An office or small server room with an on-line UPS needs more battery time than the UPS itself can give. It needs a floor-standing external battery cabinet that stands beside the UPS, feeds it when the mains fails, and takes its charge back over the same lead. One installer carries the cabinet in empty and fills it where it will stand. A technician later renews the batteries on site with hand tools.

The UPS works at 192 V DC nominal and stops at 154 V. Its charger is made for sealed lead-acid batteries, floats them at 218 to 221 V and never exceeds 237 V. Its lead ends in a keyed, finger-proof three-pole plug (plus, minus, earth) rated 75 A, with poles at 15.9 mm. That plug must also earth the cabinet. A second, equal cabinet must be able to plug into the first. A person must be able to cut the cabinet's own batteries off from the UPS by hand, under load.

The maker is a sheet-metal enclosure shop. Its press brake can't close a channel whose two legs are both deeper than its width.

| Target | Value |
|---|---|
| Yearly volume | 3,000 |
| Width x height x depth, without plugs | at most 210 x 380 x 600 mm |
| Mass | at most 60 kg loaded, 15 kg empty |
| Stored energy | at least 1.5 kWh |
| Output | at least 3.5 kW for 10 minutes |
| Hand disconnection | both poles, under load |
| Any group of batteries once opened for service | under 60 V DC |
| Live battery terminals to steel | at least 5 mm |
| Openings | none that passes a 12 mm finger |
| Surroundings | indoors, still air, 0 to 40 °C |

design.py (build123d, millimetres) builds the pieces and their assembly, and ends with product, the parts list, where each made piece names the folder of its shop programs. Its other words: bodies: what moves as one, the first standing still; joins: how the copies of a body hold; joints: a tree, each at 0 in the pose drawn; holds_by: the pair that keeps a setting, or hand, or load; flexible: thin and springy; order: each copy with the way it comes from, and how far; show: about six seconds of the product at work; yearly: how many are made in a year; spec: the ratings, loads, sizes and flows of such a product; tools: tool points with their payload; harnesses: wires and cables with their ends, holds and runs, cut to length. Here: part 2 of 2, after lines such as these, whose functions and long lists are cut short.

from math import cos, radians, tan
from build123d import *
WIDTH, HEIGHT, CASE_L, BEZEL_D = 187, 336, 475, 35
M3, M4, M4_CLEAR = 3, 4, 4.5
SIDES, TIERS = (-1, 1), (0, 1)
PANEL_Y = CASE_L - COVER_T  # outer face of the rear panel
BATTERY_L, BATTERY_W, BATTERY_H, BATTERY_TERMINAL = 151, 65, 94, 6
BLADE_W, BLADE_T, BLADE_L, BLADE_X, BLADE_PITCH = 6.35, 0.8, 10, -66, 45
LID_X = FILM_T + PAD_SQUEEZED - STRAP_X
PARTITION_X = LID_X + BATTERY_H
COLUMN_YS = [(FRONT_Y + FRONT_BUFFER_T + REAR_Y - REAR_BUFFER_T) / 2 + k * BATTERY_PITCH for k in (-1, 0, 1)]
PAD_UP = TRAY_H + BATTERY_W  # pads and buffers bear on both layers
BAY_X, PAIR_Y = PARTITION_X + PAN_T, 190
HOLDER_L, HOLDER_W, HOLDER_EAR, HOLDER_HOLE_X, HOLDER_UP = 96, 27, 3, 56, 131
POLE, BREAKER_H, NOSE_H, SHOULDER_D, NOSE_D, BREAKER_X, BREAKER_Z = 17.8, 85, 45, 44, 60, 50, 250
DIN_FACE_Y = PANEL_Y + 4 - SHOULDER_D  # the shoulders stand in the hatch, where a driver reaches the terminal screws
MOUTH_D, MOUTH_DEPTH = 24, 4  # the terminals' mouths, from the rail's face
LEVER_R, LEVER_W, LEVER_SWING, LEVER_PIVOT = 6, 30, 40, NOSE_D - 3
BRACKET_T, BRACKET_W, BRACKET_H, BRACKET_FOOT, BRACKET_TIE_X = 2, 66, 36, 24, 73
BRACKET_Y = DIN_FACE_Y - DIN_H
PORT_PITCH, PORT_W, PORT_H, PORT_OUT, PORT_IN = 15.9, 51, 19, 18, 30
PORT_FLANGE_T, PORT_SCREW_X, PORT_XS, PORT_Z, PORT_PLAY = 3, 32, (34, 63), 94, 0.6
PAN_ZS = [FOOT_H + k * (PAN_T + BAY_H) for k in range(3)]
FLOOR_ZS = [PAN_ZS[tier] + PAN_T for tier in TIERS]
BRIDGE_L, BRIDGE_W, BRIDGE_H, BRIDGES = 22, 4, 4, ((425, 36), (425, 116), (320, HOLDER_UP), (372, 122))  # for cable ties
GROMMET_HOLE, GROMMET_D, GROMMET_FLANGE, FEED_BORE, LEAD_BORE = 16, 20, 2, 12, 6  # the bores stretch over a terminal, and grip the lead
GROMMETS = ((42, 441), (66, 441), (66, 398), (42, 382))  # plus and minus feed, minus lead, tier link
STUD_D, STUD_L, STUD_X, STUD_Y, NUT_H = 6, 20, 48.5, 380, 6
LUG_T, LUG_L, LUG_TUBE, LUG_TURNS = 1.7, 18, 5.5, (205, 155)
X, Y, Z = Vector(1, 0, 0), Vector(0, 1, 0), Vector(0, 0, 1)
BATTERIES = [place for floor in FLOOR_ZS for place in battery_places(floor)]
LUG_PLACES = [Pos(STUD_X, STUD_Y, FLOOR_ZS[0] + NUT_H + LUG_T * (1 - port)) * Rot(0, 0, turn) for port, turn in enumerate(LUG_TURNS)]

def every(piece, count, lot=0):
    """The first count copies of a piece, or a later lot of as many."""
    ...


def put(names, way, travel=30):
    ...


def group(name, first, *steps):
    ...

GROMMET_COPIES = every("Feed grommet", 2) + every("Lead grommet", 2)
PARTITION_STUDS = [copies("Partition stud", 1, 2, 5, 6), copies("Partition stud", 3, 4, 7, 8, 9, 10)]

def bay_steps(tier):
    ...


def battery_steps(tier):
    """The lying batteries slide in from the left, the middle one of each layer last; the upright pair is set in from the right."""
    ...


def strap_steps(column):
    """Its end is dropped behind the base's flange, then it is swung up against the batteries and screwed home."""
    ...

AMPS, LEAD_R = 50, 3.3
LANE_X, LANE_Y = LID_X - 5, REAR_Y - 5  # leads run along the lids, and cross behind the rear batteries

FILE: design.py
MOUTH_Y, PORT_Y, BREAKER_TOP = DIN_FACE_Y + MOUTH_D, PANEL_Y - PORT_IN, BREAKER_Z + BREAKER_H / 2


def blade(n, pole):
    """The insulated flag receptacle on the plus (1) or minus (-1) blade of battery n; its wire leaves toward the lid's middle."""
    lid = BATTERIES[n - 1]
    at = lid.from_local_coords((BLADE_X + BLADE_L, -pole * BLADE_PITCH / 2, BATTERY_TERMINAL - BLADE_T))
    return {"on": f"Battery-{n}", "by": "flag 6.3", "at": at, "out": lid.y_dir * pole, "row": lid.x_dir}


def terminal(pole, end):
    """The breaker's plus (1) or minus (-1) pole, at the top (1) or bottom (-1)."""
    return {"on": "Breaker-1", "by": "ferrule", "at": [BREAKER_X - pole * POLE / 2, MOUTH_Y, BREAKER_Z + end * (BREAKER_H / 2 - MOUTH_DEPTH)], "out": Z * end}


def fuse(tier, end):
    at = [BAY_X + MOUTH_D, PAIR_Y + end * (HOLDER_L / 2 - MOUTH_DEPTH), FLOOR_ZS[tier] + HOLDER_UP]
    return {"on": f"Fuse holder-{tier + 1}", "by": "ferrule", "at": at, "out": Y * end}


def plug(tier, layer, mate):
    """Half of the finger-proof service plug between a tier's two layers; a single pole is rated 55 A and 600 V."""
    return {"by": "Powerpole 1", "amps": 55, "mm2": 6, "mates": f"{mate}.b", "at": [LANE_X, COLUMN_YS[0] - 50, FLOOR_ZS[tier] + PAD_UP], "out": Z * layer, "row": Y,
            "after": "Strap screw-6"}


def contact(port, pole):
    return {"on": f"DC port-{port + 1}", "by": "lead", "at": [PORT_XS[port], PORT_Y + MOUTH_DEPTH, PORT_Z + (1 - pole) * PORT_PITCH], "out": -Y, "fitted_in_place": True}


def tie(tier, bridge):
    y, z = BRIDGES[bridge]
    return {"tie": f"Partition-{tier + 1}", "at": [BAY_X + BRIDGE_H + LEAD_R, y, FLOOR_ZS[tier] + z], "along": Y}


def grommet(n, along=Z):
    return {"by": GROMMET_COPIES[n], "at": [*GROMMETS[n], PAN_ZS[1] - GROMMET_FLANGE / 2], "along": along}


def crossing(tier, layer):
    """From a layer's rear battery round its end, and behind the partition to the first tie."""
    z = FLOOR_ZS[tier] + PAD_UP + layer * BATTERY_W / 2
    return [180, [LANE_X - 2, LANE_Y - 12, z], [LID_X + 12, LANE_Y, z], [PARTITION_X - 6, LANE_Y, z], "t"]


def lead(name, after, volts, a, b, run, colour="black", holds={}):
    """One wire of the string, sleeved because no fuse guards against a short within a group of batteries."""
    return {"name": name, "after": after, "ends": {"a": a, "b": b}, "holds": holds, "runs": [{"via": ["a", *run, "b"], "cover": f"{colour} sleeve"}],
            "wires": [[f"{volts:+}V" if volts else "0V", "a.1", "b.1", f"6 mm2 silicone {colour}", AMPS]]}


def tier_leads(tier):
    """pole is the blade by which each battery of the tier passes on to the next."""
    n, first, pole, z = tier + 1, 8 * tier, 1 - 2 * tier, FLOOR_ZS[tier]
    loaded, volts = f"Retainer nut-{2 * n}", [192 * tier + 12 * pole * k for k in range(8)]
    upper, lower = f"Service lead {2 * n - 1}", f"Service lead {2 * n}"
    under_strap = [[LANE_X, COLUMN_YS[0], z + PAD_UP + layer * BATTERY_W / 2] for layer in (1, -1)]
    over_lids = [292, *[[BAY_X + BATTERY_W / 2, PAIR_Y + s * 100, z + BATTERY_H + 8] for s in SIDES]]
    return [
        *[lead(f"Jumper {5 * tier + j}", loaded, volts[k], blade(first + k, pole), blade(first + k + 1, -pole), over_lids if k == 7 else [185]) for j, k in enumerate((1, 2, 4, 5, 7), 1)],
        lead(upper, loaded, volts[3], blade(first + 3, pole), plug(tier, 1, lower), [136, under_strap[0]], "blue"),
        lead(lower, loaded, volts[3], blade(first + 4, -pole), plug(tier, -1, upper), [136, under_strap[1]], "blue"),
        lead(f"Long fuse lead {n}", "Earth nut-2", volts[6], {**blade(first + 6, pole), "after": loaded}, fuse(tier, 1), [*crossing(tier, -1), 155, "u", 86], "blue",
             {"t": tie(tier, 0), "u": tie(tier, 2)}),
        lead(f"Short fuse lead {n}", loaded, volts[6], blade(first + 7, -pole), fuse(tier, -1), [105], "blue"),
    ]


def port_feed(name, pole, colour, trunk, *branches):
    """A twin ferrule in the breaker feeds the same pole of both ports."""
    k = (1 - pole) // 2
    return {"name": name, "after": "Rear screw-10", "ends": {"q": terminal(pole, -1), "p1": contact(0, k), "p2": contact(1, k)},
            "holds": {"g": grommet(k, Z + Y / 2)}, "runs": [["q", trunk, "g"], ["g", branches[0], "p1"], ["g", branches[1], "p2"]],
            "wires": [[name, "q.1", f"p{n}.1", f"10 mm2 silicone {colour}", AMPS] for n in (1, 2)]}


def earth_lead(port):
    barrel = Plane(LUG_PLACES[port] * Pos(0, -LUG_L, LUG_TUBE / 2))
    ring = {"on": "Earth stud-1", "drawn": f"Earth lug-{port + 1}", "by": "ring M6", "at": barrel.origin, "out": -barrel.y_dir}
    return {"name": f"Earth lead {port + 1}", "after": "Earth nut-2", "ends": {"a": contact(port, 2), "b": ring}, "runs": [["a", 76, "b"]],
            "wires": [["PE", "a.1", "b.1", "6 mm2 silicone green-yellow"]]}


BRACKET_TIE = {"tie": "Breaker bracket-1", "at": [BRACKET_TIE_X, BRACKET_Y - BRACKET_T - BRIDGE_H - LEAD_R, BREAKER_Z], "along": Z}
HARNESSES = [
    port_feed("DC+", 1, "red", 42, 80, 86), port_feed("DC-", -1, "black", 43, 108, 100), earth_lead(0), earth_lead(1), *tier_leads(0), *tier_leads(1),
    lead("Tier link", "Retainer nut-4", 96, blade(8, 1), blade(16, -1), [98, "g", 146, "t", 82], "blue", {"g": grommet(3), "t": tie(1, 3)}),
    lead("Minus lead", "Earth nut-2", 0, {**blade(1, -1), "after": "Retainer nut-2"}, terminal(-1, 1),
         [*crossing(0, 1), 74, "g", 88, "u", 105], holds={"t": tie(0, 1), "g": grommet(2), "u": BRACKET_TIE}),
    lead("Plus lead", "Earth nut-2", 192, {**blade(9, 1), "after": "Retainer nut-4"}, terminal(1, 1),
         [*crossing(1, 1), 125, [BREAKER_X - 8, BRACKET_Y - 26, BREAKER_TOP + 6], [BREAKER_X + 2, BRACKET_Y, BREAKER_TOP + 20]], "red", {"t": tie(1, 1)}),
]


def made(folder, material, finish):
    return {"folder": folder, "material": material, "finish": finish}


def fastener(name, grams, male, d, pitch, start, end, material="steel"):
    return {"bought": name, "material": material, "finish": "zinc steel", "grams": grams,
            "threads": [{"male": male, "d": d, "pitch": pitch, "from": [0, 0, start], "to": [0, 0, end]}]}


GALVANISED = "galvanised steel DX51D"
BREAKER = "DC circuit breaker 2-pole B50 500 V 50 A 6 kA"  # curve B trips at once from 350 A DC; one string gives 600 A into a short

product = {
    "name": "UPS battery cabinet 192 V 9 Ah",
    "yearly": 3000,
    "pieces": {
        "Cover": made("cover", "steel DC01", "light grey paint"),
        "Cover side": made("cover_side", "steel DC01", "light grey paint"),
        "Rear panel": made("rear_panel", "steel DC01", "light grey paint"),
        "Base": made("base", GALVANISED, "zinc steel"),
        "Shelf": made("shelf", GALVANISED, "zinc steel"),
        "Top plate": made("top_plate", GALVANISED, "zinc steel"),
        "Partition": made("partition", GALVANISED, "zinc steel"),
        "Front wall": made("front_wall", "steel DC01", "black paint"),
        "Strap": made("strap", GALVANISED, "zinc steel"),
        "Retainer": made("retainer", GALVANISED, "zinc steel"),
        "Breaker bracket": made("breaker_bracket", GALVANISED, "zinc steel"),
        "Port cover": made("port_cover", GALVANISED, "zinc steel"),
        "Bezel": made("bezel", "ABS V0", "black plastic"),
        "Breaker lid": made("breaker_lid", "ABS V0", "black plastic"),
        "Louvre": made("louvre", "ABS V0", "black plastic"),
        "Trim strip": made("trim_strip", "ABS", "chrome"),
        "Label": made("label", "PC", "black plastic"),
        "Foot": made("foot", "ABS", "black plastic"),
        "Tray": made("tray", "ABS V0", "black plastic"),
        "Pad": made("pad", "foam", "black foam"),  # all the foam is EPDM sponge, about 50 kPa as squeezed
        "Side pad": made("side_pad", "foam", "black foam"),
        "Cushion": made("cushion", "foam", "black foam"),
        "Front buffer": made("front_buffer", "rubber EPDM", "black rubber"),
        "Rear buffer": made("rear_buffer", "rubber EPDM", "black rubber"),
        "Insulating sheet": made("insulating_sheet", "polyester film", "black plastic"),
        "Battery": {"bought": "sealed lead-acid battery 12 V 9 Ah, F2 blades", "material": "ABS V0", "finish": "#2a2a2c plastic", "grams": 2500},
        "Breaker": {"bought": BREAKER, "material": "PA6-GF30 V0", "finish": "white plastic", "grams": 230},
        "Breaker lever": {"bought": BREAKER, "material": "PA6-GF30 V0", "finish": "#1e50a0 plastic", "grams": 5},
        # the links guard the 6 mm2 leads and the receptacles; they bear 50 A for over ten minutes, and the batteries give it for three
        "Fuse holder": {"bought": "finger-proof fuse holder 14x51, 50 A 440 V DC, screw-fixed, with a gG 32 A link", "material": "PA6-GF30 V0", "finish": "white plastic", "grams": 120},
        "DIN rail": {"bought": "DIN rail 35 x 7.5, slotted, 50 long", "material": "steel", "finish": "zinc steel", "grams": 16},
        "DC port": {"bought": "DC panel connector 3-pole 75 A 600 V, keyed, finger-proof", "material": "PC V0", "finish": "#c0281e plastic", "grams": 75},
        "Feed grommet": {"bought": "rubber grommet for a 16 mm hole, 16 x 12, 1.5 mm panel", "material": "rubber", "finish": "black rubber", "grams": 1.2, "flexible": True},
        "Lead grommet": {"bought": "rubber grommet for a 16 mm hole, 16 x 6, 1.5 mm panel", "material": "rubber", "finish": "black rubber", "grams": 1.8, "flexible": True},
        "Earth stud": {"bought": "STUD M6x20"},
        **{f"{name} stud": {"bought": "STUD M4x12"} for name in ("Floor", "Partition")},
        "Earth nut": fastener("serrated flange nut M6, class 8, zinc plated, DIN 6923", 3.8, False, STUD_D, 1, 0, NUT_H, "steel, class 8"),
        **{f"{name} nut": fastener("serrated flange nut M4, class 8, zinc plated", 1.5, False, M4, 0.7, 0, 4.6, "steel, class 8") for name in ("Floor", "Bracket", "Holder", "Retainer")},
        "Earth lug": {"bought": "tube ring terminal M6 for 6 mm2, 23 x 10 x 1.7", "material": "copper, tinned", "finish": "tin", "grams": 2.1},
        "Cover screw": fastener("countersunk cross-head screw ISO 7046 M3 x 6", 0.4, True, M3, 0.5, -1, -5.35),
        "Strap screw": fastener("countersunk cross-head screw ISO 7046 M4 x 12", 1.3, True, M4, 0.7, -2.5, -11.8),
        **{f"{name} screw": {"bought": "ISO7045 M4x5"} for name in ("Foot", "Front", "Rear", "Rail", "Port cover", "Lip")},
        "Port screw": {"bought": "ISO7045 M4x6"},
        "Lid screw": {"bought": "ISO7045 M4x10"},
        "Foot washer": {"bought": "ISO7089 M4"},
        "Bezel screw": {"bought": "TAPPING 3.5x13"},
    },
    "bodies": {"cabinet": ["Base-1"], "lever": ["Breaker lever-1"]},
    "joins": [
        ["Cover side-1", "Cover-1", "weld"],  # ten spot welds along the lap
        ["Earth stud-1", "Base-1", "press"], ["Label-1", "Bezel-1", "glue"],
        *[[name, pan, "press"] for tier, pan in enumerate(("Base-1", "Shelf-1")) for name in every("Floor stud", 3, tier)],
        *[[name, f"Partition-{tier + 1}", "press"] for tier in TIERS for name in PARTITION_STUDS[tier]],
        *[[name, "Bezel-1", "snap"] for name in every("Louvre", 12) + every("Trim strip", 2)],
        *[[name, "Shelf-1", "snap"] for name in GROMMET_COPIES],
        *[[name, f"Strap-{column + 1}", "glue"] for column in range(3) for name in every("Insulating sheet", 2, column)],
        *[[name, "Cover-1", "glue"] for name in every("Insulating sheet", 6, 1)],
        *[[f"Pad-{n}", f"Insulating sheet-{n}", "glue"] for n in range(1, 7)],
        *[[name, f"Retainer-{n}", "glue"] for n in (1, 2) for name in (f"Side pad-{n}", f"Cushion-{n + 4}")],
        *[[name, roof, "glue"] for tier, roof in enumerate(("Shelf-1", "Top plate-1")) for name in every("Cushion", 2, tier)],
        *[[name, wall, "glue"] for end, wall in (("Front", "Front wall-1"), ("Rear", "Rear panel-1")) for name in every(f"{end} buffer", 2)],
    ],
    "joints": [{"name": "breaker", "type": "hinge", "on": "cabinet", "moves": "lever", "at": [BREAKER_X, DIN_FACE_Y + LEVER_PIVOT, BREAKER_Z], "axis": X,
                "range": [0, 2 * LEVER_SWING], "holds_by": ["Breaker lever-1", "Breaker-1"]}],
    "order": [
        {"put": ["Base-1"]}, put(["Earth stud-1", *every("Floor stud", 3)], -Z), put(["Earth nut-1"], Z),
        put(every("Foot", 4), -Z), put(every("Foot washer", 4), -Z), put(every("Foot screw", 4), -Z), *bay_steps(0),
        group("shelf", "Shelf-1", put(every("Floor stud", 3, 1), -Z), put(GROMMET_COPIES, Z), put(every("Cushion", 2), -Z), *bay_steps(1)), put(["@shelf"], Z),
        group("top", "Top plate-1", put(every("Cushion", 2, 1), -Z)), put(["@top"], Z),
        group("front", "Front wall-1", put(every("Front buffer", 2), Y)), put(["@front"], -Y), put(every("Front screw", 10), -Y),
        group("bezel", "Bezel-1", put(every("Louvre", 12), -Y), put(every("Trim strip", 2), -Y), put(["Label-1"], -Y)),
        put(["@bezel"], -Y), put(every("Bezel screw", 4), Y),
        group("breaker", "Breaker bracket-1", put(["DIN rail-1"], Y), put(every("Rail screw", 2), Y), put(["Breaker-1", "Breaker lever-1"], X, 60)),
        put(["@breaker"], X, 90), put(every("Bracket nut", 2), X, 90), put(every("Fuse holder", 2), X, 90), put(every("Holder nut", 4), X, 90),
        group("rear", "Rear panel-1", put(every("Rear buffer", 2), -Y), put(every("DC port", 2), Y, 40), put(every("Port screw", 4), Y)),
        put(["@rear"], Y, 60), put(every("Rear screw", 10), Y),
        *[{"put": [name], "path": [Z * 20, X * 80]} for name in ("Earth lug-2", "Earth lug-1", "Earth nut-2")],
        put(every("Port cover", 2), Y), put(every("Port cover screw", 4), Y), put(["Breaker lid-1"], Y), put(every("Lid screw", 2), Y),
        *battery_steps(0), *battery_steps(1), *[step for column in range(3) for step in strap_steps(column)],
        group("cover", "Cover-1", put(["Cover side-1"], -Z), put(every("Insulating sheet", 6, 1), X)),
        put(["@cover"], Z, 330), put(every("Cover screw", 3), -X), put(every("Cover screw", 3, 1), X), put(every("Lip screw", 4), Y),
    ],
    "harnesses": HARNESSES,
    # watts_lost is that of wires, contacts, fuses and breaker at 50 A; the batteries lose 800 W more, into their own mass, for the minutes that they last
    "spec": {"volts": 192, "amps": AMPS, "ka": 6, "watts_lost": 115, "cooling": "natural air", "ip": 20, "grams": 52000, "size": [188, 538, HEIGHT],
             "mates": [["Breaker-1", "DIN foot"], ["DIN rail-1", "DIN rail"], *[[name, "75 A finger-proof plug, 3 poles"] for name in every("DC port", 2)]],
             "swap": {"pull": -X, "grip": "Battery-2", "release": "breaker, fuses and service plugs opened; then the strap's two screws and the receptacles", "live": False, "tools": True}},
    "show": [{"move": {"breaker": 2 * LEVER_SWING}, "seconds": 2}, {"move": {"breaker": 2 * LEVER_SWING}, "seconds": 2}, {"move": {"breaker": 0}, "seconds": 2}],
}
